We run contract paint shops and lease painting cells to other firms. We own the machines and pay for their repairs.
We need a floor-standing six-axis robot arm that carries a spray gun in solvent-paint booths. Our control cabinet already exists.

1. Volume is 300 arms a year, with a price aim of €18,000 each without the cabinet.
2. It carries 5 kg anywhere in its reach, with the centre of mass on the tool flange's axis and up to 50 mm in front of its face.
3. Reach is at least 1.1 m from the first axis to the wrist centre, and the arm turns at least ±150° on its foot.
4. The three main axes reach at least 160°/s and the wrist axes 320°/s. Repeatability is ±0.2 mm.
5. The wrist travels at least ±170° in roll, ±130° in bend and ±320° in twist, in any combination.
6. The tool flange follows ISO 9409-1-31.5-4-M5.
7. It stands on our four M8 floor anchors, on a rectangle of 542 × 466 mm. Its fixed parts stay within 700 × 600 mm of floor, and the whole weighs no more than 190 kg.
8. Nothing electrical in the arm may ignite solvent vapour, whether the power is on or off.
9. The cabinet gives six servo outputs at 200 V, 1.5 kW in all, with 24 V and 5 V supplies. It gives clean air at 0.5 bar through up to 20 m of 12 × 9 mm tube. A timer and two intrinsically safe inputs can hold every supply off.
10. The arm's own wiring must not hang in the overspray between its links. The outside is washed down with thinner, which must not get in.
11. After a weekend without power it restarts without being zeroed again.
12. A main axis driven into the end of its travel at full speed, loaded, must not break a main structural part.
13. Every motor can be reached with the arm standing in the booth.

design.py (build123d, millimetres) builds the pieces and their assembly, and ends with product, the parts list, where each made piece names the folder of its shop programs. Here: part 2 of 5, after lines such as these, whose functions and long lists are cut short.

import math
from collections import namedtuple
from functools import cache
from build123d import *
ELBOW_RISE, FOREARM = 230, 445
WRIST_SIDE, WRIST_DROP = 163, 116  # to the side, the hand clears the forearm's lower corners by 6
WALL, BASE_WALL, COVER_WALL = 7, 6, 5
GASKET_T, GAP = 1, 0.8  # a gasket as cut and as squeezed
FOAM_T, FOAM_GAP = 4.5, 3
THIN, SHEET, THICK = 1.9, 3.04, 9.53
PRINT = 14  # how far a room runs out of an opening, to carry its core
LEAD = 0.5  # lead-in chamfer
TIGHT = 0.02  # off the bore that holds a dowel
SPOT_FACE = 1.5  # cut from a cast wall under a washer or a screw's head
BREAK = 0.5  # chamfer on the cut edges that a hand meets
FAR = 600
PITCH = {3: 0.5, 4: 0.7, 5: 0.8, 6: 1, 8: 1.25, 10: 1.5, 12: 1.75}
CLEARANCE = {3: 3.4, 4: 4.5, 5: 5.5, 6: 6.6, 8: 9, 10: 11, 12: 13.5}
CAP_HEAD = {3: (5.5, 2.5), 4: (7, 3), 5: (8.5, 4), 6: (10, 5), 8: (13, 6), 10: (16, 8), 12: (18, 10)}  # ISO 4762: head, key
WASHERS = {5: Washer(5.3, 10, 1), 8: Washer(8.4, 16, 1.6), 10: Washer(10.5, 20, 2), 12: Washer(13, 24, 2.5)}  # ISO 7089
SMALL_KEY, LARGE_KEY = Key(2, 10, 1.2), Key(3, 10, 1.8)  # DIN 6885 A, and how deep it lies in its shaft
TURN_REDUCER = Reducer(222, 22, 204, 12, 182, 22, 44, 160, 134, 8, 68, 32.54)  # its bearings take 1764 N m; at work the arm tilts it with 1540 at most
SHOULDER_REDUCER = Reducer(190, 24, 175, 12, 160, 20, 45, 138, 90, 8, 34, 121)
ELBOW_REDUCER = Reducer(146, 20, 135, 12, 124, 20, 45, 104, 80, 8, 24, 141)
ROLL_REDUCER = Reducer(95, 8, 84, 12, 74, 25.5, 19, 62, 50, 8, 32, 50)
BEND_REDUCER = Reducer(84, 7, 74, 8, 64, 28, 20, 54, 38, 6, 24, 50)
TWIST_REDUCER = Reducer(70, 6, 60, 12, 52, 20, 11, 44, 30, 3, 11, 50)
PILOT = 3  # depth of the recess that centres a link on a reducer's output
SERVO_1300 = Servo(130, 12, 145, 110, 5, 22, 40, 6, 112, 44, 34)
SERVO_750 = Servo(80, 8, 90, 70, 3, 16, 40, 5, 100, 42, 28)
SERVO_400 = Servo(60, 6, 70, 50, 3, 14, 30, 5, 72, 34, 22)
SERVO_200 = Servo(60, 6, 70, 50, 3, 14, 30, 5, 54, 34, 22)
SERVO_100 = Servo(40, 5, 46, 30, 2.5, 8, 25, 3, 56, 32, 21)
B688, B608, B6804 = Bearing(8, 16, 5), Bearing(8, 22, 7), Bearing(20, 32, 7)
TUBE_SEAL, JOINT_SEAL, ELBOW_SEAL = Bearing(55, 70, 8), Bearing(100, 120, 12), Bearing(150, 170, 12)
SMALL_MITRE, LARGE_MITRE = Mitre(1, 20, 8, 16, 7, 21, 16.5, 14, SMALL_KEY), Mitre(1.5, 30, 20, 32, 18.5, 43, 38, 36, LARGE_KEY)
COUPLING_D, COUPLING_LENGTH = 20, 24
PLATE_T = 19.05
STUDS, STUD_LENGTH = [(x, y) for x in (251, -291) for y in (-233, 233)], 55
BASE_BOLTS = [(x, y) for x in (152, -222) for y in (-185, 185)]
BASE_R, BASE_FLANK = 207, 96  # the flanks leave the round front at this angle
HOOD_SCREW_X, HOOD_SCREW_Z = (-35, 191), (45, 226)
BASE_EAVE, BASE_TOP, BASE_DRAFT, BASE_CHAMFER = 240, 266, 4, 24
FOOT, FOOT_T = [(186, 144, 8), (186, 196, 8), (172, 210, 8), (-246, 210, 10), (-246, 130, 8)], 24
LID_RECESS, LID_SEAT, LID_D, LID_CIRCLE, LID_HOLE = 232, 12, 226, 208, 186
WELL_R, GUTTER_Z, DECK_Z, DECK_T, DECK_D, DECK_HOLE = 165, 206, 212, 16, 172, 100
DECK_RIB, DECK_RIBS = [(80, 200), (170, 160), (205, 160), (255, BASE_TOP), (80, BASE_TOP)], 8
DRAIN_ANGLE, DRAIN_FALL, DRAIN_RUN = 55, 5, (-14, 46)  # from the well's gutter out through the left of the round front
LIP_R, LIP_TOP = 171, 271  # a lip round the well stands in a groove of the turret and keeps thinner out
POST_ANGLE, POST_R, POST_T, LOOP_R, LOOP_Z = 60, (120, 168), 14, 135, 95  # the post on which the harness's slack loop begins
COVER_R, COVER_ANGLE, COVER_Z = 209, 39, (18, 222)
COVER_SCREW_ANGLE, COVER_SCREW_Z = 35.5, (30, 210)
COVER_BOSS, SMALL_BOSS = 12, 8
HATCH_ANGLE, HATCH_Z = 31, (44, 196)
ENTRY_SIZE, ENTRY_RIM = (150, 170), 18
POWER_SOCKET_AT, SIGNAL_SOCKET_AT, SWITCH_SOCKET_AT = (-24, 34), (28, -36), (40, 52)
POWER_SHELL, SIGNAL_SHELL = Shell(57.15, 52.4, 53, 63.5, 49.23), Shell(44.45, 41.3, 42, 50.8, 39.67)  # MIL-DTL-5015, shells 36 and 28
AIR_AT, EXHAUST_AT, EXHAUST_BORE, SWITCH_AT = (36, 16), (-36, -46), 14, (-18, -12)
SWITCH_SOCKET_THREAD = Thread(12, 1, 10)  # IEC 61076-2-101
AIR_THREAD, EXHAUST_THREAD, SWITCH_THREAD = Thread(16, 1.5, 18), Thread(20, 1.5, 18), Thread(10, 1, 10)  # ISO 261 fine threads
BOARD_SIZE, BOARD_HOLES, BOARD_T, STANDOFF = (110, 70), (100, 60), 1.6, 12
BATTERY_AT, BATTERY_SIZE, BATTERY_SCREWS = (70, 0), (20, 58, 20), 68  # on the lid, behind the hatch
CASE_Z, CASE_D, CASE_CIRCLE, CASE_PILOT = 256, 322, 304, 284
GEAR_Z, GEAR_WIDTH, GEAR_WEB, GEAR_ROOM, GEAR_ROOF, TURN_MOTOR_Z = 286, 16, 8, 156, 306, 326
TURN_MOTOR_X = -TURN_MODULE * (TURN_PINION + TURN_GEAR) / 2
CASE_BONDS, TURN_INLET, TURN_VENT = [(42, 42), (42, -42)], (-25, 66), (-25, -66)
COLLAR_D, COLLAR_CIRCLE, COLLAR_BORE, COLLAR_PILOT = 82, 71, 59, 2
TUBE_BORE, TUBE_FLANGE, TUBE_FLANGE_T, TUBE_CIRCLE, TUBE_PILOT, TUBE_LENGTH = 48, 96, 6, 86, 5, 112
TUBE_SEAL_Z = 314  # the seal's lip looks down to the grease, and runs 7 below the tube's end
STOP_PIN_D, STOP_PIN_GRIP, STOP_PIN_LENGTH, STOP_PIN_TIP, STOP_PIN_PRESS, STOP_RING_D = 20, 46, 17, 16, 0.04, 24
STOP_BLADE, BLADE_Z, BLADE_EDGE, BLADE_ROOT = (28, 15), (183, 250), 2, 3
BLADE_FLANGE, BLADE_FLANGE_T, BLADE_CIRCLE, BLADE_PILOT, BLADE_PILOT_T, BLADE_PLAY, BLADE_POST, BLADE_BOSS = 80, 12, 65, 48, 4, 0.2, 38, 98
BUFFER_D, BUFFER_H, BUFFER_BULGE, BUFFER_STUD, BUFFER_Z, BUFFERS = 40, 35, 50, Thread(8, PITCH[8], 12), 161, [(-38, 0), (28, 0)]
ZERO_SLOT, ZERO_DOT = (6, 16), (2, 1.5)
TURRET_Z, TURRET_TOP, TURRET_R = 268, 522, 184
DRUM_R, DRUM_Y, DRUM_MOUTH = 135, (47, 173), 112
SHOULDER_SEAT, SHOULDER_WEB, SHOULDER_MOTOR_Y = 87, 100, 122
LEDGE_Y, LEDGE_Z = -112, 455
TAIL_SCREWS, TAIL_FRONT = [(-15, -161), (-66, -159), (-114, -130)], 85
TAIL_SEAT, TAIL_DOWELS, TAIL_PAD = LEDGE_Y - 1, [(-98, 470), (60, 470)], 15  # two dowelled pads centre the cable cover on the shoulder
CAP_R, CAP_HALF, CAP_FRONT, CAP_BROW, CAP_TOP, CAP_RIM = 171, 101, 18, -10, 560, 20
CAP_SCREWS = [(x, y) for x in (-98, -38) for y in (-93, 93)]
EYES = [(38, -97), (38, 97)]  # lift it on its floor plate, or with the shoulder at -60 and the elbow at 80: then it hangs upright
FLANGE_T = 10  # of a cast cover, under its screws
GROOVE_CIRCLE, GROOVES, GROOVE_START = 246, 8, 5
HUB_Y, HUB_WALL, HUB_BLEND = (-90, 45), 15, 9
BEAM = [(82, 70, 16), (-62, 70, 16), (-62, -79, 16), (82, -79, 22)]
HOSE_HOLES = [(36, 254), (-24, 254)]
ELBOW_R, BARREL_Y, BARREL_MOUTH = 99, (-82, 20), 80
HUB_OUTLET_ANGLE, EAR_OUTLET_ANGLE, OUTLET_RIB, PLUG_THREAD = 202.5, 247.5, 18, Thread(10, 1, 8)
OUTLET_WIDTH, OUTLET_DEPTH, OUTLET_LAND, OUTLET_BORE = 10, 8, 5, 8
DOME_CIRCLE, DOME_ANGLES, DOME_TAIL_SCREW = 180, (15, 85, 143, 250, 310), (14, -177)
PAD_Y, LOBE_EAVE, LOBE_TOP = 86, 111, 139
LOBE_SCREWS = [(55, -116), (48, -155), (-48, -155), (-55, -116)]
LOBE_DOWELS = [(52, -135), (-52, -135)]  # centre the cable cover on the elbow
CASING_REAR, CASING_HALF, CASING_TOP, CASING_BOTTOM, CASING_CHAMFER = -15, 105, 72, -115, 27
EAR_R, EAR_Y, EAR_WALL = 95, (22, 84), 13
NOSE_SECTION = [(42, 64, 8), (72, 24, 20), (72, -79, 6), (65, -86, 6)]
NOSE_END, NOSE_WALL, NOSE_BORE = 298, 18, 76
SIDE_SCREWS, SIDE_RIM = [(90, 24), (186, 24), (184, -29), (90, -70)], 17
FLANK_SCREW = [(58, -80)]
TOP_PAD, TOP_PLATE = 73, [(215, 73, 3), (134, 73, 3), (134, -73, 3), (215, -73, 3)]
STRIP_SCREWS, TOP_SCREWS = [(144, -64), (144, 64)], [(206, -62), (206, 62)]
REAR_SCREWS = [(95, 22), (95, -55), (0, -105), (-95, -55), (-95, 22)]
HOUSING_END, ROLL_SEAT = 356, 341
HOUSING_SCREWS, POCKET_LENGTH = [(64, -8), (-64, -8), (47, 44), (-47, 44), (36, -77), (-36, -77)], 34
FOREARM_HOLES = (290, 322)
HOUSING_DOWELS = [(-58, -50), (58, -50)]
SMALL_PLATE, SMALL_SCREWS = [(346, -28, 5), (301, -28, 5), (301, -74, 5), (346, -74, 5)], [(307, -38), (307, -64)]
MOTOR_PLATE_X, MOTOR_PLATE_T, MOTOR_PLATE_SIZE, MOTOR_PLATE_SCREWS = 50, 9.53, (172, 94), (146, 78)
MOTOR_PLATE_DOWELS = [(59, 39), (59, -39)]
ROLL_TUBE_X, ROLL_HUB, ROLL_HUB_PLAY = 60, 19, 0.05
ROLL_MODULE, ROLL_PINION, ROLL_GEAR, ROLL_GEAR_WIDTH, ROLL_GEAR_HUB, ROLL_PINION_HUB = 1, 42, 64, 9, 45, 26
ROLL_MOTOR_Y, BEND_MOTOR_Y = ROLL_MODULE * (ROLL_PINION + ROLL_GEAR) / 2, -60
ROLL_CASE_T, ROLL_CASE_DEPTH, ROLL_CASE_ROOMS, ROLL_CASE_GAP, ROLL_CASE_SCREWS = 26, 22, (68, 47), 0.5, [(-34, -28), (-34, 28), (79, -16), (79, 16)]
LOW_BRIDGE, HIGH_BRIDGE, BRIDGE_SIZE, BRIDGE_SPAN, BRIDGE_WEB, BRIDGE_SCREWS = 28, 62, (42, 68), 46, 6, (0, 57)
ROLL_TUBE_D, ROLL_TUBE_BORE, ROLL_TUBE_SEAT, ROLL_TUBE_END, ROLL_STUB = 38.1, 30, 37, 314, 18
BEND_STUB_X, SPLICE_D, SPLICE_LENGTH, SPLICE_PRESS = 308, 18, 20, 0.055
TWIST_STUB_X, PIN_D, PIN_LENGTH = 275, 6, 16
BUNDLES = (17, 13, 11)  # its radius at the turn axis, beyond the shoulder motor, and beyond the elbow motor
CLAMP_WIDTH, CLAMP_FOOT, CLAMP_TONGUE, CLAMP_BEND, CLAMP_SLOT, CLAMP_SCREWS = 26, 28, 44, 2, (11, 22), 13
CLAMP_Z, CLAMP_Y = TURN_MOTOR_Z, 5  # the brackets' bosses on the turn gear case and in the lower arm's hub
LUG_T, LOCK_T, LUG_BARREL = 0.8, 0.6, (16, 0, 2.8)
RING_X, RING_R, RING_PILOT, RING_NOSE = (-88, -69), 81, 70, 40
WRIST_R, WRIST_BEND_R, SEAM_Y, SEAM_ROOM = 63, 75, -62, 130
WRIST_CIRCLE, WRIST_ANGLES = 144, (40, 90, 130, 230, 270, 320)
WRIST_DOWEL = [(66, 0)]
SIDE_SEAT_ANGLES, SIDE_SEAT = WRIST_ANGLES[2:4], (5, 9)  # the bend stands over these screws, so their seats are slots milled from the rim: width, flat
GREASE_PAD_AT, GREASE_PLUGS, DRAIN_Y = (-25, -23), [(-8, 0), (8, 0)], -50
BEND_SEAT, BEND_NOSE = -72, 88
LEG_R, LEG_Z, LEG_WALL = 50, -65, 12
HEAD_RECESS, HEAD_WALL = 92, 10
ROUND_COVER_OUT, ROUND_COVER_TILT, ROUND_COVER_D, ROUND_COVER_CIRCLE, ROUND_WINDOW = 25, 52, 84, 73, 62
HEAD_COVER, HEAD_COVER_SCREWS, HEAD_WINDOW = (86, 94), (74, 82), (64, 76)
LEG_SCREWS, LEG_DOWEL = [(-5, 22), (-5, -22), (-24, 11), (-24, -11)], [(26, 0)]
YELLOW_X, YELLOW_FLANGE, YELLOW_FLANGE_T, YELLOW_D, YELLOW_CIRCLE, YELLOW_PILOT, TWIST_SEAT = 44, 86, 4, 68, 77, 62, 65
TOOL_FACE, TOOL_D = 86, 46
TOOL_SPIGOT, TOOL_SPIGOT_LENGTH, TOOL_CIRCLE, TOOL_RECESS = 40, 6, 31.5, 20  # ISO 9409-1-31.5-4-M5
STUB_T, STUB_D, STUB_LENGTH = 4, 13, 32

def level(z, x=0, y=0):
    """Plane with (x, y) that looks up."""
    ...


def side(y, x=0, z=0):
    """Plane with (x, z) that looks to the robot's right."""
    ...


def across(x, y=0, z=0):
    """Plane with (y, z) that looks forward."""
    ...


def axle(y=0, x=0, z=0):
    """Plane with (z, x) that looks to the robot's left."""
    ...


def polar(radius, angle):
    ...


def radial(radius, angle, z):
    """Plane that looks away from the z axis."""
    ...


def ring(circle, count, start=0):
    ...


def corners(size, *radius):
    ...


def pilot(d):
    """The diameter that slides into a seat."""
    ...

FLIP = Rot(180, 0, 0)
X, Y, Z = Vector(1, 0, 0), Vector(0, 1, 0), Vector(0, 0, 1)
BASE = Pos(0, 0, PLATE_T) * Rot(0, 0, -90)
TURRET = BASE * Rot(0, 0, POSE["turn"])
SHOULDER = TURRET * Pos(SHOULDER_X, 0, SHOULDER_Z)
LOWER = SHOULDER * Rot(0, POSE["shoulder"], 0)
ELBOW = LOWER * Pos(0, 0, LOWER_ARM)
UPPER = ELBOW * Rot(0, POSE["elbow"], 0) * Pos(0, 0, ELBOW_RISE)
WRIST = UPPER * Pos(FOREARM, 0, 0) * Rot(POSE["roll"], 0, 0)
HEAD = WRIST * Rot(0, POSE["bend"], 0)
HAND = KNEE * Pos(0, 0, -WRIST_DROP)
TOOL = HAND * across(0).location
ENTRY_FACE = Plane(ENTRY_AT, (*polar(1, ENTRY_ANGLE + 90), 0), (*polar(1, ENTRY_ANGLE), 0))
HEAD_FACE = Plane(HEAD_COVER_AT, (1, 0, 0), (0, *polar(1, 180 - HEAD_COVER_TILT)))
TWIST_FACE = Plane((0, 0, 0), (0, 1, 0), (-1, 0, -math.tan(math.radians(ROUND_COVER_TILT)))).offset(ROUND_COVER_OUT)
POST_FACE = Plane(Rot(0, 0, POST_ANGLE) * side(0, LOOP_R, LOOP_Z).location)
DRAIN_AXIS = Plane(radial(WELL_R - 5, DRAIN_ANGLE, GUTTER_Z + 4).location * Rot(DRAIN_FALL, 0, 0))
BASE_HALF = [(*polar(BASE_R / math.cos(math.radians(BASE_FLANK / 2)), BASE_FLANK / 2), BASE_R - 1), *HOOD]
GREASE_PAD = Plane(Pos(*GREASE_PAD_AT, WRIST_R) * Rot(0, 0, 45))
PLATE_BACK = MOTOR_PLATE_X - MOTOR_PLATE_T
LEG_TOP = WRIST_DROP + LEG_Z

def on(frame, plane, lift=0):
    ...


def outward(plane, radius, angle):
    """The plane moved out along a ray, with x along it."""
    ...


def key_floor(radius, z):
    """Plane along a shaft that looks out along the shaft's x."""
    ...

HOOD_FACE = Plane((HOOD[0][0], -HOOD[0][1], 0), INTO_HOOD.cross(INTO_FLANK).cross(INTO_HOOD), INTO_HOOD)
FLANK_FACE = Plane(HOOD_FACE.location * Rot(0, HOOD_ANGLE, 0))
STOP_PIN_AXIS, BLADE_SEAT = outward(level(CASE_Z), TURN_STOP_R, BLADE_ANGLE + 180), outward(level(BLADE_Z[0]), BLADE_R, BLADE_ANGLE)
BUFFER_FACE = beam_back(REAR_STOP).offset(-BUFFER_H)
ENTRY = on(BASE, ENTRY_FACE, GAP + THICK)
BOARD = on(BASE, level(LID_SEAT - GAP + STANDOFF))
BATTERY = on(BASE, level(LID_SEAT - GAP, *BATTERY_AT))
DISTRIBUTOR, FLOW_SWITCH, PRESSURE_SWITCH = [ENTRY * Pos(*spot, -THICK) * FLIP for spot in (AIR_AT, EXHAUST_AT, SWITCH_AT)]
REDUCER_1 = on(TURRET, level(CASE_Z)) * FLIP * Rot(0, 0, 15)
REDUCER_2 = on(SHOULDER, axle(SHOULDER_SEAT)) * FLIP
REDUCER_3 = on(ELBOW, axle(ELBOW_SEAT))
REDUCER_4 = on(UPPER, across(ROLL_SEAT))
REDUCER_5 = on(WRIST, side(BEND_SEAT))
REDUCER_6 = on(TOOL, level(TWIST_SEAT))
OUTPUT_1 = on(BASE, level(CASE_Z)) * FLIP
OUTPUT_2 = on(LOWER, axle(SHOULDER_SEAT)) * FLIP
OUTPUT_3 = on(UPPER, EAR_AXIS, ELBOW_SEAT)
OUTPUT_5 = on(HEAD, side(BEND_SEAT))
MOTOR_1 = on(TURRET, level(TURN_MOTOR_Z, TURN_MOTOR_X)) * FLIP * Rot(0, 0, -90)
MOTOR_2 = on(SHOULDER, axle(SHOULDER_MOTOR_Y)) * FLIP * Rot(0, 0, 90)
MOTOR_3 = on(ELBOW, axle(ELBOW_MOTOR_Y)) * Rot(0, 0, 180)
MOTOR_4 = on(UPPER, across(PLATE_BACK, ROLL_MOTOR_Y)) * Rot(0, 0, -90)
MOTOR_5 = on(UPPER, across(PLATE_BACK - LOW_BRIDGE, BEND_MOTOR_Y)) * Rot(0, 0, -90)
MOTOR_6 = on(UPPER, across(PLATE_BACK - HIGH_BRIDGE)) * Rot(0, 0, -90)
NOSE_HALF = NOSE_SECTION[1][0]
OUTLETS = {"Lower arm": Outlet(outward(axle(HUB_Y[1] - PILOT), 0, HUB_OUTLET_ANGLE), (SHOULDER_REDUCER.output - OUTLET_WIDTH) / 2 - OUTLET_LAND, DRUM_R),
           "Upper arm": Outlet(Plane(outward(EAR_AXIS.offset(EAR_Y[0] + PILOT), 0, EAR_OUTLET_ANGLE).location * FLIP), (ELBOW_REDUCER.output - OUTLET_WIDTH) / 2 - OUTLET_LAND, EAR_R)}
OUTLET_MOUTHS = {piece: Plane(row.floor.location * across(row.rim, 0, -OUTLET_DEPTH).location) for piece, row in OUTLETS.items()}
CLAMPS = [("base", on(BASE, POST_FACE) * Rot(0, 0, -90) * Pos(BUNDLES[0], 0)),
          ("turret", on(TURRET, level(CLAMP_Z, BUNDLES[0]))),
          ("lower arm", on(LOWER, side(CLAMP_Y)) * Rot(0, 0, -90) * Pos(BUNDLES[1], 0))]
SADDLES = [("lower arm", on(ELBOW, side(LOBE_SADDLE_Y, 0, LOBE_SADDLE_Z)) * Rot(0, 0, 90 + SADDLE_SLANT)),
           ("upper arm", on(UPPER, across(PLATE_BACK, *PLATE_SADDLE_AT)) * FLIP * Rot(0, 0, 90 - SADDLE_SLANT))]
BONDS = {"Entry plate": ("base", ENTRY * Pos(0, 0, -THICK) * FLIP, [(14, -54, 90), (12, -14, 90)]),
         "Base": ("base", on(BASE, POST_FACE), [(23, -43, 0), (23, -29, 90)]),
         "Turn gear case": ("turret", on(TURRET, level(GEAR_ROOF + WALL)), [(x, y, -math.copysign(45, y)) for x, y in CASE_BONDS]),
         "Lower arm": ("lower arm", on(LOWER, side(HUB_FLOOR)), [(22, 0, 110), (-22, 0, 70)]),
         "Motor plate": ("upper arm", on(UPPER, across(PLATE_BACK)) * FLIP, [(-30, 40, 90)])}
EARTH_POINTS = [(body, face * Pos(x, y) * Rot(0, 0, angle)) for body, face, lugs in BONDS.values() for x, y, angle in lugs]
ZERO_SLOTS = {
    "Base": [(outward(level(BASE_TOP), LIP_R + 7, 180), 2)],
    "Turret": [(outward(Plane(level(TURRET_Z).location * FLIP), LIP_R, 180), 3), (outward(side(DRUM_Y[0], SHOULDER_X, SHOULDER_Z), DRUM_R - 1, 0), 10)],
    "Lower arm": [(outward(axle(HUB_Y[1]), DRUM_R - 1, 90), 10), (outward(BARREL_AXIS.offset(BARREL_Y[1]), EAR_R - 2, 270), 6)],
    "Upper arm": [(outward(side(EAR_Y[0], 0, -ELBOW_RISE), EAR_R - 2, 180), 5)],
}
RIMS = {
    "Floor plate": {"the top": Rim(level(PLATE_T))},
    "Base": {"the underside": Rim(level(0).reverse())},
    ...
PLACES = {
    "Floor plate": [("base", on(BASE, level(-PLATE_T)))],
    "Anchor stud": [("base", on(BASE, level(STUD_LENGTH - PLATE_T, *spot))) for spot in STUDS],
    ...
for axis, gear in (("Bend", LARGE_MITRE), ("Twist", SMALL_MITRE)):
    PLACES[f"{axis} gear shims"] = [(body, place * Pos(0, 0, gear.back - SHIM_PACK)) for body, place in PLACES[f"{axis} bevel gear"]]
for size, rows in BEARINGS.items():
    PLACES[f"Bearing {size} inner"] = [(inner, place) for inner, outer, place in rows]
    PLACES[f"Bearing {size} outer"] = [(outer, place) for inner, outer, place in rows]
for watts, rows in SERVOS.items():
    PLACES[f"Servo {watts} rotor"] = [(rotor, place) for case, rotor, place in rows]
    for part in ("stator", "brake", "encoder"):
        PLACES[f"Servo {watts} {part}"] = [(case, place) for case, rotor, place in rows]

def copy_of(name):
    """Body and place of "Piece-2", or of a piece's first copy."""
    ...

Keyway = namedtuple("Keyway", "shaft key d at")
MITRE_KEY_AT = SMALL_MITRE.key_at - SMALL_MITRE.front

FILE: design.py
KEYWAYS = [
    Keyway("Roll tube", LARGE_KEY, ROLL_TUBE_SEAT, 13),
    Keyway("Bend tube", LARGE_KEY, B6804.bore, 13),
    Keyway("Twist shaft", SMALL_KEY, B688.bore, 6.5),
    Keyway("Bend stub", LARGE_KEY, LARGE_MITRE.bore, FOREARM - LARGE_MITRE.key_at - BEND_STUB_X),
    Keyway("Twist stub", SMALL_KEY, SMALL_MITRE.bore, FOREARM - SMALL_MITRE.key_at - TWIST_STUB_X),
    *[Keyway(shaft, SMALL_KEY, SMALL_MITRE.bore, at)
      for shaft, span in (("Cross shaft", WRIST_SIDE), ("Drop shaft", WRIST_DROP)) for at in (MITRE_KEY_AT, span - 2 * SMALL_MITRE.front - MITRE_KEY_AT)],
    Keyway("Bend reducer input", LARGE_KEY, LARGE_MITRE.bore, LARGE_MITRE.key_at + BEND_SEAT),
    Keyway("Twist reducer input", SMALL_KEY, SMALL_MITRE.bore, SMALL_MITRE.key_at - TWIST_SEAT),
]
PLACES |= {name: [(copy_of(row.shaft)[0], on(copy_of(row.shaft)[1], key_floor(row.d / 2 - key.depth, row.at))) for row in KEYWAYS if row.key is key]
           for name, key in (("Large key", LARGE_KEY), ("Small key", SMALL_KEY))}


# ---- Fastenings. One row gives the screws or dowels, their holes in the pieces that they pass, and the threads that take them.
# mouth: the face in which the thread begins, looking toward the heads; grip: from there to under the heads; fine: the pitch, if it is not the coarse one.
Fixing = namedtuple("Fixing", "kind d length grip mouth spots into through fine", defaults=[None])
PINS = ("Dowel", "Diamond pin")


def case_screws(unit, seat, d, length, into, name):
    return Fixing("Screw", d, length, unit.thick, seat, ring(unit.circle, unit.screws), into, [f"{name} reducer case"])


def output_screws(unit, seat, d, length, grip, link, name):
    return Fixing("Screw", d, length, grip, seat * Pos(0, 0, unit.face), ring(unit.output_circle, unit.output_screws), f"{name} reducer output", [link])


def output_dowel(unit, seat, d, length, link, name):
    """The pilot centres a link on its reducer, and this pin only clocks it. It is pressed into the link, with its lands across the radius."""
    mouth = seat * Pos(0, 0, unit.face) * Rot(0, 0, 180 / unit.output_screws) * FLIP
    return Fixing("Diamond pin", d, length, length / 2, mouth, ring(unit.output_circle, 1), link, [f"{name} reducer output"])


def motor_screws(unit, seat, d, length, into, watts, washer=0):
    return Fixing("Screw", d, length, unit.flange + washer, seat * FLIP, ring(unit.circle, 4, 45), into, [f"Servo {watts} stator"] * bool(watts))


def port(thread, depth, mouth, spot, into):
    return Fixing("Port", thread.d, depth, 0, mouth, [spot], into, [], thread.pitch)


def set_screw(hub, d, length, shaft, heights, angle=180):
    return Fixing("Set screw", d, length, 0, on(copy_of(hub)[1], radial(shaft / 2 + length, angle, 0)), [(0, z) for z in heights], hub, [])


COVERED, POCKET_END = FLANGE_T + GAP, NOSE_END + FLANGE_T + POCKET_LENGTH
TURN_FACE = OUTPUT_1 * Pos(0, 0, TURN_REDUCER.face)
FIXINGS = {
    "feet": Fixing("Cover screw", 12, 40, FOOT_T + WASHERS[12].thick, BASE, BASE_BOLTS, "Floor plate", ["Base"]),
    "base lid": Fixing("Screw", 5, 12, SHEET + GAP, on(BASE, level(LID_SEAT)) * FLIP, ring(LID_CIRCLE, 8), "Base", ["Base lid", "Base lid gasket"]),
    **{f"base cover {k}": Fixing("Button screw", 6, 12, SHEET, on(BASE, radial(COVER_R + FOAM_GAP, way * COVER_SCREW_ANGLE, 0)), [(0, z) for z in COVER_SCREW_Z],
                                 "Base", ["Base cover"]) for k, way in (("left", 1), ("right", -1))},
    **{f"hood cover {k}": Fixing("Button screw", 5, 12, THIN, on(BASE, face) * FLIP, [(x, -z) for z in HOOD_SCREW_Z], "Base", ["Hood cover"])
       for k, face, x in zip(("front", "rear"), (FLANK_FACE, HOOD_FACE), HOOD_SCREW_X)},
    "entry plate": Fixing("Screw", 5, 20, THICK + GAP, on(BASE, ENTRY_FACE), [(u * (ENTRY_SIZE[0] - ENTRY_RIM) / 2, v * (ENTRY_SIZE[1] - ENTRY_RIM) / 2) for u in (-1, 1) for v in (-1, 0, 1)],
                          "Base", ["Entry plate", "Entry gasket"]),
    "power socket": Fixing("Screw", 4, 12, 3 + GAP, ENTRY * Pos(*POWER_SOCKET_AT), corners((POWER_SHELL.square,) * 2), "Entry plate", ["Power socket", "Power socket gasket"]),
    "signal socket": Fixing("Screw", 3, 8, 3 + GAP, ENTRY * Pos(*SIGNAL_SOCKET_AT), corners((SIGNAL_SHELL.square,) * 2), "Entry plate", ["Signal socket", "Socket gasket"]),
    **{f"earth {k}": Fixing("Screw", 5, 8, LOCK_T + LUG_T, EARTH_POINTS[k - 1][1], [(0, 0)], piece, [])
       for k, piece in enumerate((piece for piece, (body, face, lugs) in BONDS.items() for lug in lugs), 1)},
    **{f"clamp {k}": Fixing("Screw", 4, 10, THIN, CLAMPS[k - 1][1] * Pos(x, 0), ring(CLAMP_SCREWS, 2, 90), piece, [])
       for k, piece, x in ((1, "Base", CLAMP_SLOT[1]), (2, "Turn gear case", CLAMP_SLOT[1]), (3, "Lower arm", CLAMP_SLOT[0]))},
    **{f"saddle {k}": Fixing("Screw", 4, 8, SHEET, SADDLES[k - 1][1], ring(CLAMP_SCREWS, 2, 90), piece, ["Cable saddle"] * (k == 1))
       for k, piece in enumerate(("Elbow cable cover", "Motor plate"), 1)},
    **{f"board {k}": Fixing("Screw", 3, 6, BOARD_T, BOARD, [spot], f"Standoff-{k}", []) for k, spot in enumerate(corners(BOARD_HOLES), 1)},
    "battery": Fixing("Screw", 3, 6, 3, BATTERY, ring(BATTERY_SCREWS, 2, 90), "Base lid", ["Backup battery"]),
    "harness tube": Fixing("Screw", 4, 16, TUBE_FLANGE_T, TURN_FACE, ring(TUBE_CIRCLE, 6), "Turn reducer output", ["Harness tube"]),
    "turn output": output_screws(TURN_REDUCER, OUTPUT_1, 10, 35, DECK_T + WASHERS[10].thick, "Base", "Turn"),
    "turn drain": Fixing("Screw", 6, 30, DECK_T + SPOT_FACE, TURN_FACE, [polar(TURN_REDUCER.output_circle / 2, -180 / TURN_REDUCER.output_screws)], "Turn reducer output", ["Base"]),
    "turn dowel": output_dowel(TURN_REDUCER, OUTPUT_1, 6, 12, "Base", "Turn"),
    "turn case": case_screws(TURN_REDUCER, REDUCER_1, 8, 40, "Turn gear case", "Turn"),
    "turn gear": Fixing("Screw", 4, 12, GEAR_WEB - COLLAR_PILOT, copy_of("Turn gear")[1] * Pos(0, 0, COLLAR_PILOT), ring(COLLAR_CIRCLE, 6), "Turn reducer input", ["Turn gear"]),
    "turn pinion": set_screw("Turn pinion", 4, 6, SERVO_750.shaft, [GEAR_WIDTH + 8]),
    "turn motor": motor_screws(SERVO_750, MOTOR_1, 6, 20, "Turn gear case", 750),
    "stop blade": Fixing("Screw", 8, 25, BLADE_FLANGE_T, on(BASE, BLADE_SEAT) * FLIP, ring(BLADE_CIRCLE, 4, 45), "Base", ["Stop blade"]),
    "turn grease": Fixing("Screw", 6, 8, 0, on(TURRET, level(GEAR_ROOF + WALL)), [TURN_VENT], "Turn gear case", []),
    "gear case": Fixing("Screw", 8, 25, TURRET_Z - CASE_Z, on(TURRET, level(TURRET_Z)) * FLIP, ring(CASE_CIRCLE, 12, 15), "Turret", ["Turn gear case"]),
    "gear case dowel": Fixing("Dowel", 6, 12, 6, on(TURRET, level(TURRET_Z)) * FLIP, ring(CASE_CIRCLE, 1), "Turret", ["Turn gear case"]),
    "cap": Fixing("Cover screw", 6, 20, COVERED, on(TURRET, level(TURRET_TOP)), CAP_SCREWS, "Turret", ["Turret cap", "Cap gasket"]),
    "tail": Fixing("Cover screw", 6, 20, FLANGE_T, on(TURRET, level(LEDGE_Z)), TAIL_SCREWS, "Turret", ["Shoulder cable cover"]),
    # The ledge sets the cable cover's height, so the lands of its pins look fore and aft
    "tail dowels": Fixing("Diamond pin", 6, 12, 6, on(TURRET, side(TAIL_SEAT)) * Rot(0, 0, 90), [(z, -x) for x, z in TAIL_DOWELS], "Turret", ["Shoulder cable cover"]),
    "shoulder cover": Fixing("Cover screw", 6, 20, COVERED, on(SHOULDER, axle(DRUM_Y[1])), ring(GROOVE_CIRCLE, GROOVES, GROOVE_START), "Turret", ["Shoulder motor cover", "Shoulder gasket"]),
    "fixture plugs": Fixing("Set screw", 6, 8, -1, on(SHOULDER, axle(SHOULDER_WEB)), ring(214, 3, 15), "Turret", []),
    "shoulder case": case_screws(SHOULDER_REDUCER, REDUCER_2, 8, 40, "Turret", "Shoulder"),
    "shoulder motor": motor_screws(SERVO_1300, MOTOR_2, 8, 25, "Turret", 1300),
    "shoulder input": Fixing("Screw", 5, 20, 12, MOTOR_2 * Pos(0, 0, SERVO_1300.reach), [(0, 0)], "Servo 1300 rotor", ["Shoulder reducer input"]),
    "shoulder output": output_screws(SHOULDER_REDUCER, OUTPUT_2, 10, 35, HUB_WALL + WASHERS[10].thick, "Lower arm", "Shoulder"),
    "shoulder dowel": output_dowel(SHOULDER_REDUCER, OUTPUT_2, 6, 12, "Lower arm", "Shoulder"),
    "right hose bracket": Fixing("Button screw", 6, 8, 0, on(LOWER, side(BEAM[2][1])), HOSE_HOLES, "Lower arm", []),
    "left hose bracket": Fixing("Set screw", 6, 8, 0, on(LOWER, axle(BEAM[0][1])), [(z, x) for x, z in HOSE_HOLES], "Lower arm", []),
    "elbow case": case_screws(ELBOW_REDUCER, REDUCER_3, 6, 30, "Lower arm", "Elbow"),
    "elbow motor": motor_screws(SERVO_400, MOTOR_3, 5, 16, "Lower arm", 400),
    "elbow input": Fixing("Screw", 5, 20, 12, MOTOR_3 * Pos(0, 0, SERVO_400.reach), [(0, 0)], "Servo 400 rotor", ["Elbow reducer input"]),
    "elbow output": output_screws(ELBOW_REDUCER, OUTPUT_3, 8, 30, EAR_WALL + WASHERS[8].thick, "Upper arm", "Elbow"),
    "elbow dowel": output_dowel(ELBOW_REDUCER, OUTPUT_3, 6, 12, "Upper arm", "Elbow"),
    "dome": Fixing("Cover screw", 5, 20, COVERED, on(ELBOW, side(BARREL_Y[0])), [polar(DOME_CIRCLE / 2, 90 - a) for a in DOME_ANGLES] + [DOME_TAIL_SCREW],
                   "Lower arm", ["Elbow motor cover", "Dome gasket"]),
    "lobe": Fixing("Cover screw", 5, 30, FLANGE_T + 10, on(ELBOW, axle(PAD_Y)), [(z, x) for x, z in LOBE_SCREWS], "Lower arm", ["Elbow cable cover"]),
    "lobe dowels": Fixing("Dowel", 5, 10, 5, on(ELBOW, axle(PAD_Y)), [(z, x) for x, z in LOBE_DOWELS], "Lower arm", ["Elbow cable cover"]),
    "rear cover": Fixing("Cover screw", 6, 20, COVERED, on(UPPER, across(CASING_REAR)) * FLIP, [(y, -z) for y, z in REAR_SCREWS], "Upper arm", ["Rear cover", "Rear gasket"]),
    "right cover": Fixing("Button screw", 5, 12, THIN + GAP, on(UPPER, side(-CASING_HALF)), SIDE_SCREWS, "Upper arm", ["Side cover", "Side gasket"]),
    "left cover": Fixing("Button screw", 5, 12, THIN + GAP, on(UPPER, axle(CASING_HALF)), [(z, x) for x, z in SIDE_SCREWS], "Upper arm", []),
    "flank screw": Fixing("Button screw", 5, 8, 0, on(UPPER, side(-CASING_HALF)), FLANK_SCREW, "Upper arm", []),
    "hose strip": Fixing("Cover screw", 6, 16, THIN + SHEET + GAP, on(UPPER, level(TOP_PAD)), STRIP_SCREWS, "Upper arm", ["Hose strip", "Top plate", "Top gasket"]),
    "top plate": Fixing("Sunk screw", 4, 12, SHEET + GAP, on(UPPER, level(TOP_PAD)), TOP_SCREWS, "Upper arm", ["Top plate", "Top gasket"]),
    "forearm": Fixing("Cover screw", 6, 20, FLANGE_T, on(UPPER, across(NOSE_END)), HOUSING_SCREWS, "Upper arm", ["Forearm housing"]),
    "forearm dowels": Fixing("Dowel", 6, 12, 6, on(UPPER, across(NOSE_END)), HOUSING_DOWELS, "Upper arm", ["Forearm housing"]),
    "right plate": Fixing("Button screw", 4, 10, THIN, on(UPPER, side(-NOSE_HALF)), SMALL_SCREWS, "Forearm housing", ["Forearm plate"]),
    "left plate": Fixing("Button screw", 4, 10, THIN, on(UPPER, axle(NOSE_HALF)), [(z, x) for x, z in SMALL_SCREWS], "Forearm housing", []),
    "motor plate": Fixing("Screw", 6, 20, MOTOR_PLATE_T, on(UPPER, across(MOTOR_PLATE_X)) * FLIP, corners(MOTOR_PLATE_SCREWS), "Upper arm", ["Motor plate"]),
    "motor plate dowels": Fixing("Dowel", 5, 16, MOTOR_PLATE_T, on(UPPER, across(MOTOR_PLATE_X)) * FLIP, MOTOR_PLATE_DOWELS, "Upper arm", ["Motor plate"]),
    "bend bridge": Fixing("Screw", 5, 20, MOTOR_PLATE_T + WASHERS[5].thick, on(UPPER, across(PLATE_BACK, BEND_MOTOR_Y)), corners(BRIDGE_SCREWS)[1:3], "Bend motor bridge", []),
    "twist bridge": Fixing("Screw", 5, 20, MOTOR_PLATE_T, on(UPPER, across(PLATE_BACK)), corners(BRIDGE_SCREWS)[1:3], "Twist motor bridge", ["Motor plate"]),
    "roll motor": motor_screws(SERVO_200, MOTOR_4, 5, 16, "Motor plate", 200, WASHERS[5].thick),
    "roll gear case": Fixing("Screw", 4, 35, ROLL_CASE_T, on(UPPER, across(MOTOR_PLATE_X)), ROLL_CASE_SCREWS, "Motor plate", ["Roll gear case"]),
    "bend motor": motor_screws(SERVO_100, MOTOR_5, 4, 10, "Bend motor bridge", 100),
    "twist motor": motor_screws(SERVO_100, MOTOR_6, 4, 10, "Twist motor bridge", None),
    "roll pinion": set_screw("Roll pinion", 4, 6, SERVO_200.shaft, [ROLL_GEAR_WIDTH + 5.5]),
    "roll gear": set_screw("Roll gear", 3, 4, ROLL_TUBE_SEAT - ROLL_HUB_PLAY, [ROLL_GEAR_WIDTH + 5]),
    "motor pulley": set_screw("Motor pulley", 3, 4, SERVO_100.shaft, [3]),
    "tube pulley": set_screw("Tube pulley", 3, 4, B6804.bore, [3]),
    "coupling": set_screw("Coupling", 4, 6, SERVO_100.shaft, [4, COUPLING_LENGTH - 4], 90),
    **{f"bend bevel {k}": set_screw(f"Bend bevel gear-{k}", 4, 6, LARGE_MITRE.bore, [LARGE_MITRE.screw_at]) for k in (1, 2)},
    **{f"twist bevel {k}": set_screw(f"Twist bevel gear-{k}", 3, 4, SMALL_MITRE.bore, [SMALL_MITRE.screw_at]) for k in range(1, 7)},
    "roll case": case_screws(ROLL_REDUCER, REDUCER_4, 3, 16, "Forearm housing", "Roll"),
    "roll output": output_screws(ROLL_REDUCER, REDUCER_4, 4, 25, RING_X[1] - RING_X[0], "Roll flange", "Roll"),
    "roll dowel": output_dowel(ROLL_REDUCER, REDUCER_4, 5, 10, "Roll flange", "Roll"),
    "wrist body": Fixing("Cover screw", 5, 16, 7, on(WRIST, across(RING_X[1])), [polar(WRIST_CIRCLE / 2, a) for a in WRIST_ANGLES], "Roll flange", ["Wrist body"]),
    "wrist dowel": Fixing("Dowel", 5, 10, 5, on(WRIST, across(RING_X[1])), WRIST_DOWEL, "Roll flange", ["Wrist body"]),

    "wrist grease": Fixing("Button screw", 5, 8, 0, on(WRIST, GREASE_PAD), GREASE_PLUGS, "Wrist body", []),
    "wrist drain": Fixing("Set screw", 6, 8, -0.5, on(WRIST, across(WRIST_R - 1, DRAIN_Y)), [(0, 0)], "Wrist body", []),
    "bend case": case_screws(BEND_REDUCER, REDUCER_5, 3, 16, "Wrist body", "Bend"),
    "bend output": output_screws(BEND_REDUCER, OUTPUT_5, 4, 16, HEAD_WALL, "Bending head", "Bend"),
    "bend dowel": output_dowel(BEND_REDUCER, OUTPUT_5, 5, 10, "Bending head", "Bend"),
    "leg": Fixing("Screw", 5, 20, LEG_WALL, on(HAND, level(LEG_TOP)) * FLIP, LEG_SCREWS, "Bending head", ["Twist housing"]),
    "leg dowel": Fixing("Dowel", 5, 10, 5, on(HAND, level(LEG_TOP)) * FLIP, LEG_DOWEL, "Bending head", ["Twist housing"]),
    "head cover": Fixing("Cover screw", 4, 10, SHEET + GAP, on(HEAD, HEAD_FACE), corners(HEAD_COVER_SCREWS), "Bending head", ["Head cover", "Head gasket"]),
    "twist cover": Fixing("Button screw", 4, 10, SHEET + GAP, on(HAND, TWIST_FACE), ring(ROUND_COVER_CIRCLE, 4, 45), "Twist housing", ["Round cover", "Round gasket"]),
    "yellow ring": Fixing("Screw", 4, 12, YELLOW_FLANGE_T, on(TOOL, level(YELLOW_X)), ring(YELLOW_CIRCLE, 8, 22.5), "Twist housing", ["Yellow ring"]),
    "twist case": case_screws(TWIST_REDUCER, REDUCER_6, 3, 12, "Yellow ring", "Twist"),
    "twist output": Fixing("Screw", 4, 12, 5.5, REDUCER_6 * Pos(0, 0, TWIST_REDUCER.face), ring(TWIST_REDUCER.output_circle, 4)[1:], "Twist reducer output", ["Tool flange"]),
    "tool dowel": Fixing("Dowel", 5, 10, STUB_T, on(TOOL, level(TOOL_FACE)), ring(TOOL_CIRCLE, 1), "Tool flange", ["Tool stub"]),
    "tool": Fixing("Screw", 5, 12, STUB_T, on(TOOL, level(TOOL_FACE)), ring(TOOL_CIRCLE, 4, 45), "Tool flange", ["Tool stub"]),
}
# Holes for other parts than screws, for a driver, or for the user's hose brackets
PORTS = {
    "anchor studs": Fixing("Port", 8, 0, PLATE_T, on(BASE, level(-PLATE_T)), STUDS, "", ["Floor plate"]),
    "air inlet": port(AIR_THREAD, THICK, ENTRY, AIR_AT, "Entry plate"),
    "switch socket": port(SWITCH_SOCKET_THREAD, THICK, ENTRY, SWITCH_SOCKET_AT, "Entry plate"),
    "exhaust": port(EXHAUST_THREAD, THICK, ENTRY, EXHAUST_AT, "Entry plate"),
    "pressure switch": port(SWITCH_THREAD, THICK, ENTRY, SWITCH_AT, "Entry plate"),
    "distributor": port(AIR_THREAD, 9, DISTRIBUTOR * FLIP, (0, 0), "Air distributor"),
    "flow switch": port(EXHAUST_THREAD, 9, FLOW_SWITCH * FLIP, (0, 0), "Flow switch"),
    "well drain": Fixing("Port", 8, 0, DRAIN_RUN[1] - DRAIN_RUN[0], on(BASE, DRAIN_AXIS, DRAIN_RUN[1]) * FLIP, [(0, 0)], "", ["Base"]),
    **{f"{axis} nipple": Fixing("Port", 6, wall, 0, copy_of(f"Grease nipple-{k}")[1], [(0, 0)], piece, [])
       for k, (axis, piece, wall) in enumerate((("turn", "Turn gear case", 8), ("shoulder", "Turret", 12), ("elbow", "Lower arm", 8)), 1)},
    **{f"{piece.lower()} grease way": Fixing("Dot", OUTLET_BORE, row.rim - row.run, 0, on(copy_of(piece)[1], OUTLET_MOUTHS[piece]), [(0, 0)], piece, [])
       for piece, row in OUTLETS.items()},
    **{f"{piece.lower()} grease plug": port(PLUG_THREAD, PLUG_THREAD.length + LEAD, on(copy_of(piece)[1], mouth), (0, 0), piece) for piece, mouth in OUTLET_MOUTHS.items()},
    "buffers": Fixing("Port", BUFFER_STUD.d, BUFFER_STUD.length, 0, on(TURRET, BUFFER_FACE), BUFFERS, "Turret", []),
    "stop pin drift": Fixing("Port", 6, 0, WALL, on(TURRET, STOP_PIN_AXIS, STOP_PIN_GRIP + WALL) * FLIP, [(0, 0)], "", ["Turn gear case"]),
    **{f"{piece.lower()} zero": Fixing("Dot", *ZERO_DOT, 0, mouth, [(0, 0)], piece, []) for piece, mouth in (  # on the undersides
        ("Forearm housing", on(UPPER, level(NOSE_SECTION[-1][1], HOUSING_END - 6)) * FLIP), ("Roll flange", on(WRIST, level(-RING_R, RING_X[0] + 4)) * FLIP),
        ("Wrist body", on(WRIST, level(-WRIST_R, 0, SEAM_Y + 3)) * FLIP), ("Bending head", on(HEAD, level(-WRIST_R, 0, SEAM_Y - 4)) * FLIP),
        ("Yellow ring", on(TOOL, radial(YELLOW_D / 2, 255, TWIST_SEAT - 3))), ("Tool flange", on(TOOL, radial(TOOL_D / 2, 255, TOOL_FACE - TOOL_SPIGOT_LENGTH - 2))))},
    "standoffs": Fixing("Port", 3, SHEET, 0, BOARD * Pos(0, 0, -STANDOFF), corners(BOARD_HOLES), "Base lid", []),
    "eye bolts": Fixing("Port", 10, 17, 0, on(TURRET, level(TURRET_TOP)), EYES, "Turret", []),
    "twist stub": Fixing("Dowel", PIN_D, PIN_LENGTH, 0, copy_of("Twist stub")[1], [(0, 0)], "Twist shaft", []),
    "driver": Fixing("Port", 6, 0, HOUSING_END - POCKET_END, on(UPPER, across(POCKET_END)), HOUSING_SCREWS[:2], "", ["Forearm housing"]),
    **{f"hose guide {k}": Fixing("Port", 4, 3, 0, on(UPPER, level(NOSE_SECTION[0][1], x)), [(0, 0)], piece, [])
       for k, (x, piece) in enumerate(zip(FOREARM_HOLES, ("Upper arm", "Forearm housing")), 1)},
}
# The screws that carry the three main joints stand on hardened washers, in spot faces: 146 MPa on the casting at 32 kN
OUTPUT_WASHERS = {"Output washer M10": ["turn output", "shoulder output"], "Output washer M8": ["elbow output"]}
PLACES |= {name: [(copy_of(row.into)[0], row.mouth * Pos(*spot, row.grip - WASHERS[row.d].thick)) for row in map(FIXINGS.get, keys) for spot in row.spots]
           for name, keys in OUTPUT_WASHERS.items()}
SIDE_SEATS = [Plane(across(RING_X[1]).location * radial(RING_R, angle, FIXINGS["wrist body"].grip + SIDE_SEAT[0] / 2).location) for angle in SIDE_SEAT_ANGLES]
SIDE_SEAT_DEPTH = RING_R - (WRIST_CIRCLE - SIDE_SEAT[1]) / 2
OPEN_WRIST_SCREWS = [polar(WRIST_CIRCLE / 2, angle) for angle in WRIST_ANGLES if angle not in SIDE_SEAT_ANGLES]
Drilling = namedtuple("Drilling", "use kind d depth places pitch", defaults=[None])


def holes_of(piece):
    """A piece's tapped, reamed and clearance holes in its own frame. Each place is a mouth, with z pointing out."""
    own, found = copy_of(piece)[1].inverse(), []
    for use, row in (FIXINGS | PORTS).items():
        if piece not in (row.into.removesuffix("-1"), *row.through):
            continue
        mouths = [own * row.mouth * Pos(*spot) for spot in row.spots]
        if piece in row.through:
            kind, d = ("ream", row.d + TIGHT) if row.kind in PINS else ("clear", CLEARANCE[row.d])
            found.append(Drilling(use, kind, d, row.grip + LEAD, [mouth * FLIP for mouth in mouths]))
        else:
            pitch = row.fine or PITCH.get(row.d)
            kind, d, beyond = {**dict.fromkeys(PINS, ("ream", row.d - TIGHT, LEAD)), "Dot": ("blind", row.d, 0)}.get(row.kind) or ("tap", row.d, 2 * pitch)
            found.append(Drilling(use, kind, d, row.length - row.grip + beyond, mouths, pitch))
    return found


def pilot_hole(hole):
    """Diameter and depth of the drill that goes before a tap or reamer."""
    if hole.kind == "tap":
        return round(hole.d - hole.pitch + 0.01, 1), hole.depth + 2 * hole.pitch
    return (round(hole.d - 0.2, 1), hole.depth + 1) if hole.kind == "ream" else (hole.d, hole.depth)


def spot_face_of(key):
    """The floor on which a row of screws or their washers bear, in the frame of the piece under them, and the diameter of its spot faces."""
    row = FIXINGS[key]
    outside, thick = WASHERS[row.d][1:] if any(key in keys for keys in OUTPUT_WASHERS.values()) else (CAP_HEAD[row.d][0], 0)
    return Plane(copy_of(row.through[0])[1].inverse() * row.mouth).offset(row.grip - thick), outside + 2


# ---- Features
CUT, KEEP = Mode.SUBTRACT, Mode.INTERSECT


def outline(plane, points, inset=0):
    """Sketch of a polygon with rounded corners, its sides moved in by inset."""
    tips = [Vector(p[0], p[1]) for p in points]
    sense = math.copysign(1, sum(a.cross(b).Z for a, b in zip(tips, tips[1:] + tips[:1])))
    bends = []
    for before, tip, after, point in zip(tips[-1:] + tips, tips, tips[1:] + tips[:1], points):
        u, v = (tip - before).normalized(), (after - tip).normalized()
        angle = math.atan2(u.cross(v).Z, u.dot(v)) * sense
        tip += Z.cross(u + v) * (sense * inset / (1 + u.dot(v)))
        if len(point) == 2:
            bends.append([tip])
            continue
        radius = max(point[2] - inset * math.copysign(1, angle), min(point[2], 3))
        run, rise = radius * math.tan(abs(angle) / 2), radius / math.cos(angle / 2) - radius
        bends.append([tip - u * run, tip + (v - u).normalized() * rise, tip + v * run])
    edges = []
    for bend, following in zip(bends, bends[1:] + bends[:1]):
        if len(bend) == 3:
            edges.append(Edge.make_three_point_arc(*bend))
        edges.append(Edge.make_line(bend[-1], following[0]))
    with BuildSketch(plane) as sketch:
        add(Face(Wire(edges)))
    return sketch.sketch


def prism(plane, points, length, inset=0, mode=Mode.ADD):
    extrude(outline(plane, points, inset), length, dir=plane.z_dir, mode=mode)


def tapered(plane, points, steps, mode=Mode.ADD):
    """Lofts one outline through steps of (height, inset): draft and chamfers."""
    loft([outline(plane.offset(height), points, inset) for height, inset in steps], ruled=True, mode=mode)


def turned(profile, plane=Plane.XY, inset=0, mode=Mode.ADD):
    """Revolves a profile about the plane's normal. With an inset, the points on the axis stay there."""
    profile = [(r or -inset, *rest) for r, *rest in profile]
    revolve(outline(Plane(plane.origin, -plane.x_dir, plane.y_dir), profile, inset), Axis(plane.origin, plane.z_dir), mode=mode)


def rounds(plane, d, start, end, spots=((0, 0),), mode=Mode.ADD):
    """Round bosses, or with CUT bores, between two heights over a plane."""
    with Locations(*[plane.location * Pos(*spot, (start + end) / 2) for spot in spots]):
        Cylinder(d / 2, abs(end - start), mode=mode)


def seat(plane, d, mouth, floor):
    """A machined bore with its lead-in."""
    way = math.copysign(LEAD, floor - mouth)
    turned([(0, mouth), (d / 2 + LEAD, mouth), (d / 2, mouth + way), (d / 2, floor), (0, floor)], plane, mode=CUT)


def block(x, y, z, mode=Mode.ADD):
    with Locations((sum(x) / 2, sum(y) / 2, sum(z) / 2)):
        Box(abs(x[1] - x[0]), abs(y[1] - y[0]), abs(z[1] - z[0]), mode=mode)


def swept_round(plane, section, angles, mode=Mode.ADD):
    """Revolves a section of (radius, height) about the plane's normal, between two angles."""
    start = Plane(plane.location * Rot(0, 0, angles[0]) * Rot(90, 0, 0))
    revolve(outline(start, section), Axis(plane.origin, plane.z_dir), angles[1] - angles[0], mode=mode)


def sector(plane, radii, heights, angles, mode=Mode.ADD):
    swept_round(plane, [(radii[0], heights[0]), (radii[1], heights[0]), (radii[1], heights[1]), (radii[0], heights[1])], angles, mode)


def slots(planes, width, travel, depth):
    """Cuts a round-ended slot along x under each plane's origin."""
    with BuildSketch(*planes) as shape:
        SlotCenterToCenter(travel, width)
    extrude(shape.sketch, -depth, mode=CUT)


def zero_slots(piece):
    for plane, depth in ZERO_SLOTS[piece]:
        slots([outward(plane, ZERO_SLOT[1] / 2, 0)], *ZERO_SLOT, depth)


def outlet_rib(piece):
    """Takes the rib round a grease outlet's drilling out of a link's room."""
    row = OUTLETS[piece]
    rounds(OUTLET_MOUTHS[piece], OUTLET_RIB, row.run - OUTLET_LAND - row.rim, 0, mode=CUT)


def outlet_groove(piece):
    row = OUTLETS[piece]
    slots([outward(row.floor, row.run / 2, 0)], OUTLET_WIDTH, row.run, OUTLET_DEPTH)


def spot_faces(key, spots=None):
    """Cuts the seats under one row of screws, or under some of them."""
    rounds(*spot_face_of(key), 0, 2 * SPOT_FACE, spots or FIXINGS[key].spots, CUT)


def outer_edge(shape, plane):
    """The outline of a shape's largest face in a plane."""
    faces = shape.faces().filter_by(plane).filter_by(lambda face: abs(plane.to_local_coords(face.center()).Z) < 0.01)
    return faces.sort_by(SortBy.AREA)[-1].outer_wire()


def break_edges(builder, piece):
    for plane, radius, angles in RIMS[piece].values():
        if radius:
            swept_round(plane, [(radius - 2 * BREAK, BREAK), (radius + BREAK, BREAK), (radius + BREAK, -2 * BREAK)], angles, CUT)
        else:
            chamfer(outer_edge(builder.part, plane).edges(), BREAK)


def shaft_keyways(piece):
    for shaft, key, d, at in KEYWAYS:
        if shaft == piece:
            slots([key_floor(d / 2 + 1, at)], key.width, key.length - key.width, key.depth + 1)


def hub_keyway(bore, width, span=(-FAR, FAR)):
    block((0, keyway_top(bore, width)), (-width / 2, width / 2), span, CUT)


def keyway_top(bore, width):
    """From the axis to the back of a hub's DIN 6885 keyway."""
    return (bore + width) / 2


def fitted_key(shaft, width, span):
    """The key that a bought unit's shaft comes with."""
    block((0, shaft / 2 + 0.4 * width), (-width / 2, width / 2), span)


def grooves(plane, spots, angles, width, length, wall=0, floor=None):
    """Cuts drafted screw grooves that rise from a plane, each open toward its angle. With wall: the ridges behind them, out of a room."""
    half, floor = width / 2, floor or width / 2
    shape = [(40, half + 8), (-floor, half - 1, 0.8 * floor), (-floor, 1 - half, 0.8 * floor), (40, -half - 8)]
    for spot, angle in zip(spots, angles):
        start = -math.copysign(2 * PRINT + FLANGE_T, length) if wall else 0
        tapered(Plane(plane.location * Pos(*spot) * Rot(0, 0, angle)), shape, [(start, -wall), (length, -wall - abs(length) / 55)], CUT)


def drill(piece):
    """Cuts all the holes that the fastenings ask of a piece."""
    cutters = []
    for hole in holes_of(piece):
        d, depth = pilot_hole(hole)
        beyond = [(d / 2, -hole.depth), (d / 2, -depth), (0, -depth - 0.18 * d)] if d < hole.d else [(0, -depth - 0.3 * d * (hole.kind == "blind"))]
        with BuildPart() as cutter:
            turned([(0, LEAD), (hole.d / 2, LEAD), (hole.d / 2, -hole.depth), *beyond])
        cutters += [cutter.solid().moved(place) for place in hole.places]
    if cutters:
        add(cutters, mode=CUT)


# ---- Castings. Each has a skin, a room that its core forms, and then its machined seats and holes.
WIDE = (-FAR, FAR)
BASE_PLAN = BASE_HALF + [(x, -y, r) for x, y, r in reversed(BASE_HALF)]
WELL = [(0, DECK_Z + PILOT), (DECK_D / 2, DECK_Z + PILOT), (DECK_D / 2 + 4, GUTTER_Z + 2, 3), (WELL_R - 1, GUTTER_Z, 4), (WELL_R, BASE_TOP + 20), (0, BASE_TOP + 20)]


def at_cover_screws(d, start, end, mode=Mode.ADD):
    for way in (1, -1):
        rounds(radial(COVER_R, way * COVER_SCREW_ANGLE, 0), d, start, end, [(0, z) for z in COVER_SCREW_Z], mode)


@cache
def base_skin():
    with BuildPart() as skin:
        tapered(Plane.XY, BASE_PLAN, [(0, 0), (BASE_EAVE - 4, BASE_DRAFT), (BASE_EAVE + 3, BASE_DRAFT + 2), (BASE_TOP, BASE_CHAMFER)])
        for way in (1, -1):
            tapered(Plane.XY, [(x, way * y, r) for x, y, r in FOOT], [(0, 0), (FOOT_T, 1)])
        sector(Plane.XY, (BASE_R - 10, COVER_R), COVER_Z, (-COVER_ANGLE, COVER_ANGLE))
        at_cover_screws(COVER_BOSS, -1, FOAM_T)
        sector(Plane.XY, (COVER_R + FOAM_GAP, COVER_R + 2 * FOAM_T), COVER_Z, (-COVER_ANGLE, COVER_ANGLE), CUT)
        rounds(Plane.XY, 2 * LIP_R, BASE_TOP, LIP_TOP)
        turned(WELL, mode=CUT)  # the turn reducer hangs in this well
        prism(ENTRY_FACE, corners(ENTRY_SIZE, 8), 60, inset=-4, mode=CUT)
    return skin.part


@cache
def base_room():
    underside, top = DECK_Z - DECK_T - SPOT_FACE, -BUNDLES[0] - 3
    with BuildPart() as room:
        tapered(Plane.XY, BASE_PLAN, [(BASE_WALL, BASE_WALL), (BASE_EAVE - 3, BASE_DRAFT + BASE_WALL), (BASE_TOP - WALL, BASE_CHAMFER + 3)])
        turned(WELL, inset=-WALL - 1, mode=CUT)
        turned([(0, underside), (DECK_D / 2, underside), (DECK_D / 2 + 20, GUTTER_Z), (DECK_D / 2, DECK_Z), (0, DECK_Z)], mode=CUT)
        for k in range(DECK_RIBS):
            prism(Plane(Rot(0, 0, 360 * k / DECK_RIBS) * side(WALL / 2).location), DECK_RIB, WALL, mode=CUT)
        rounds(BLADE_SEAT, BLADE_BOSS, -SPOT_FACE, GUTTER_Z - BLADE_Z[0], mode=CUT)
        rounds(DRAIN_AXIS, 22, 0, DRAIN_RUN[1], mode=CUT)
        prism(POST_FACE, [(r - LOOP_R, z, *edge) for r, z, *edge in ((POST_R[0], -LOOP_Z), (POST_R[1], -LOOP_Z), (POST_R[1], top, 5), (POST_R[0], top, 5))], -POST_T, mode=CUT)
        for face, x in zip((FLANK_FACE, HOOD_FACE), HOOD_SCREW_X):
            rounds(face, 14, 0, 17, [(x, z) for z in HOOD_SCREW_Z], CUT)
        turned([(0, 0), (LID_RECESS / 2 + 10, 0), (LID_RECESS / 2 + 2, LID_SEAT + 15, 5), (0, LID_SEAT + 15)], mode=CUT)
        prism(ENTRY_FACE.offset(-16), corners(ENTRY_SIZE, 8), 20, mode=CUT)
        prism(ENTRY_FACE.offset(-WALL), corners(ENTRY_SIZE, 8), 70, inset=-4 - WALL, mode=CUT)
        at_cover_screws(15, -19, 0, CUT)
        rounds(Plane.XY, LID_HOLE, -PRINT, 40)
        prism(ENTRY_FACE.offset(-20), corners(ENTRY_SIZE, ENTRY_RIM + 6), 20 + PRINT, inset=ENTRY_RIM)
        sector(Plane.XY, (BASE_R - 20, COVER_R + PRINT), HATCH_Z, (-HATCH_ANGLE, HATCH_ANGLE))
    return room.part


def make_base():
    with BuildPart() as base:
        add(base_skin())
        break_edges(base, "Base")
        add(base_room(), mode=CUT)
        seat(Plane.XY, LID_RECESS, 0, LID_SEAT)
        seat(Plane.XY, TURN_REDUCER.output, DECK_Z + PILOT, DECK_Z)
        seat(Plane.XY, DECK_HOLE, DECK_Z, DECK_Z - DECK_T - 2 * SPOT_FACE)
        rounds(BLADE_SEAT, BLADE_PILOT, 0, DECK_Z - BLADE_Z[0], mode=CUT)
        rounds(BLADE_SEAT, BLADE_FLANGE + 1, -2 * SPOT_FACE, 0, mode=CUT)
        spot_faces("turn output")
        zero_slots("Base")
        drill("Base")
    return base.part


TURN_MOTOR_AXIS = level(0, TURN_MOTOR_X)


@cache
def turn_gear_case_skin():
    with BuildPart() as skin:
        turned([(0, CASE_Z), (CASE_D / 2, CASE_Z), (CASE_D / 2, TURRET_Z), (pilot(CASE_PILOT) / 2, TURRET_Z), (pilot(CASE_PILOT) / 2, TURRET_Z + 4),
                (134, TURRET_Z + 4), (130, TURRET_Z, 3), (113, TURRET_Z, 4), (111, GEAR_Z + 1, 4), (GEAR_ROOM / 2 + 8, GEAR_Z + 3, 4),
                (GEAR_ROOM / 2 + WALL, GEAR_ROOF + WALL, 6), (0, GEAR_ROOF + WALL)])
        rounds(Plane.XY, TUBE_SEAL.outside + 14, GEAR_ROOF, TURN_MOTOR_Z)
        prism(outward(STOP_PIN_AXIS, -1, 0), corners((36, 60), 16), STOP_PIN_GRIP + WALL)
        prism(level(GEAR_ROOF, BUNDLES[0] + CLAMP_SLOT[1] + 1), corners((14, CLAMP_WIDTH), 4), CLAMP_Z - GEAR_ROOF)
        rounds(TURN_MOTOR_AXIS, 57, CASE_Z + 5, GEAR_ROOF + 2)
        prism(TURN_MOTOR_AXIS.offset(GEAR_ROOF + 1), corners((SERVO_750.square,) * 2, 10), TURN_MOTOR_Z - GEAR_ROOF - 1)
    return skin.part


@cache
def turn_gear_case_room():
    with BuildPart() as room:
        rounds(TURN_MOTOR_AXIS, 43, GEAR_Z - 7, TURN_MOTOR_Z + PRINT)
        rounds(Plane.XY, TUBE_SEAL.outside - 10, CASE_Z - PRINT, TURN_MOTOR_Z + PRINT)
    return room.part


def make_turn_gear_case():
    with BuildPart() as case:
        add(turn_gear_case_skin())
        add(turn_gear_case_room(), mode=CUT)
        seat(Plane.XY, TURN_REDUCER.body, CASE_Z, CASE_Z + TURN_REDUCER.depth + 2)
        rounds(Plane.XY, GEAR_ROOM, CASE_Z, GEAR_ROOF, mode=CUT)
        seat(STOP_PIN_AXIS, STOP_PIN_D, 0, STOP_PIN_GRIP)
        seat(Plane.XY, TUBE_SEAL.outside, TURN_MOTOR_Z, TUBE_SEAL_Z)
        seat(TURN_MOTOR_AXIS, SERVO_750.spigot, TURN_MOTOR_Z, TURN_MOTOR_Z - SERVO_750.lip - 1)
        drill("Turn gear case")
    return case.part


def cap_plan(plane, inset=0):
    with BuildSketch(plane) as plan:
        Circle(CAP_R - inset)
        with Locations((CAP_FRONT - inset, 0)):
            Rectangle(FAR, 2 * (CAP_HALF - inset), align=(Align.MAX, Align.CENTER), mode=KEEP)
        fillet(plan.vertices(), 8)
    return plan.sketch


BUFFER_ROOM = BUFFER_BULGE / 2 + 1
BUFFER_SEAT = [(BUFFERS[k][0] + u * BUFFER_ROOM, v * BUFFER_ROOM) for k, u, v in ((0, -1, -2), (0, -0.4, -2), (0, -0.4, -1), (1, 1, -1), (1, 1, 1), (0, -1, 1))]  # it drains to the front
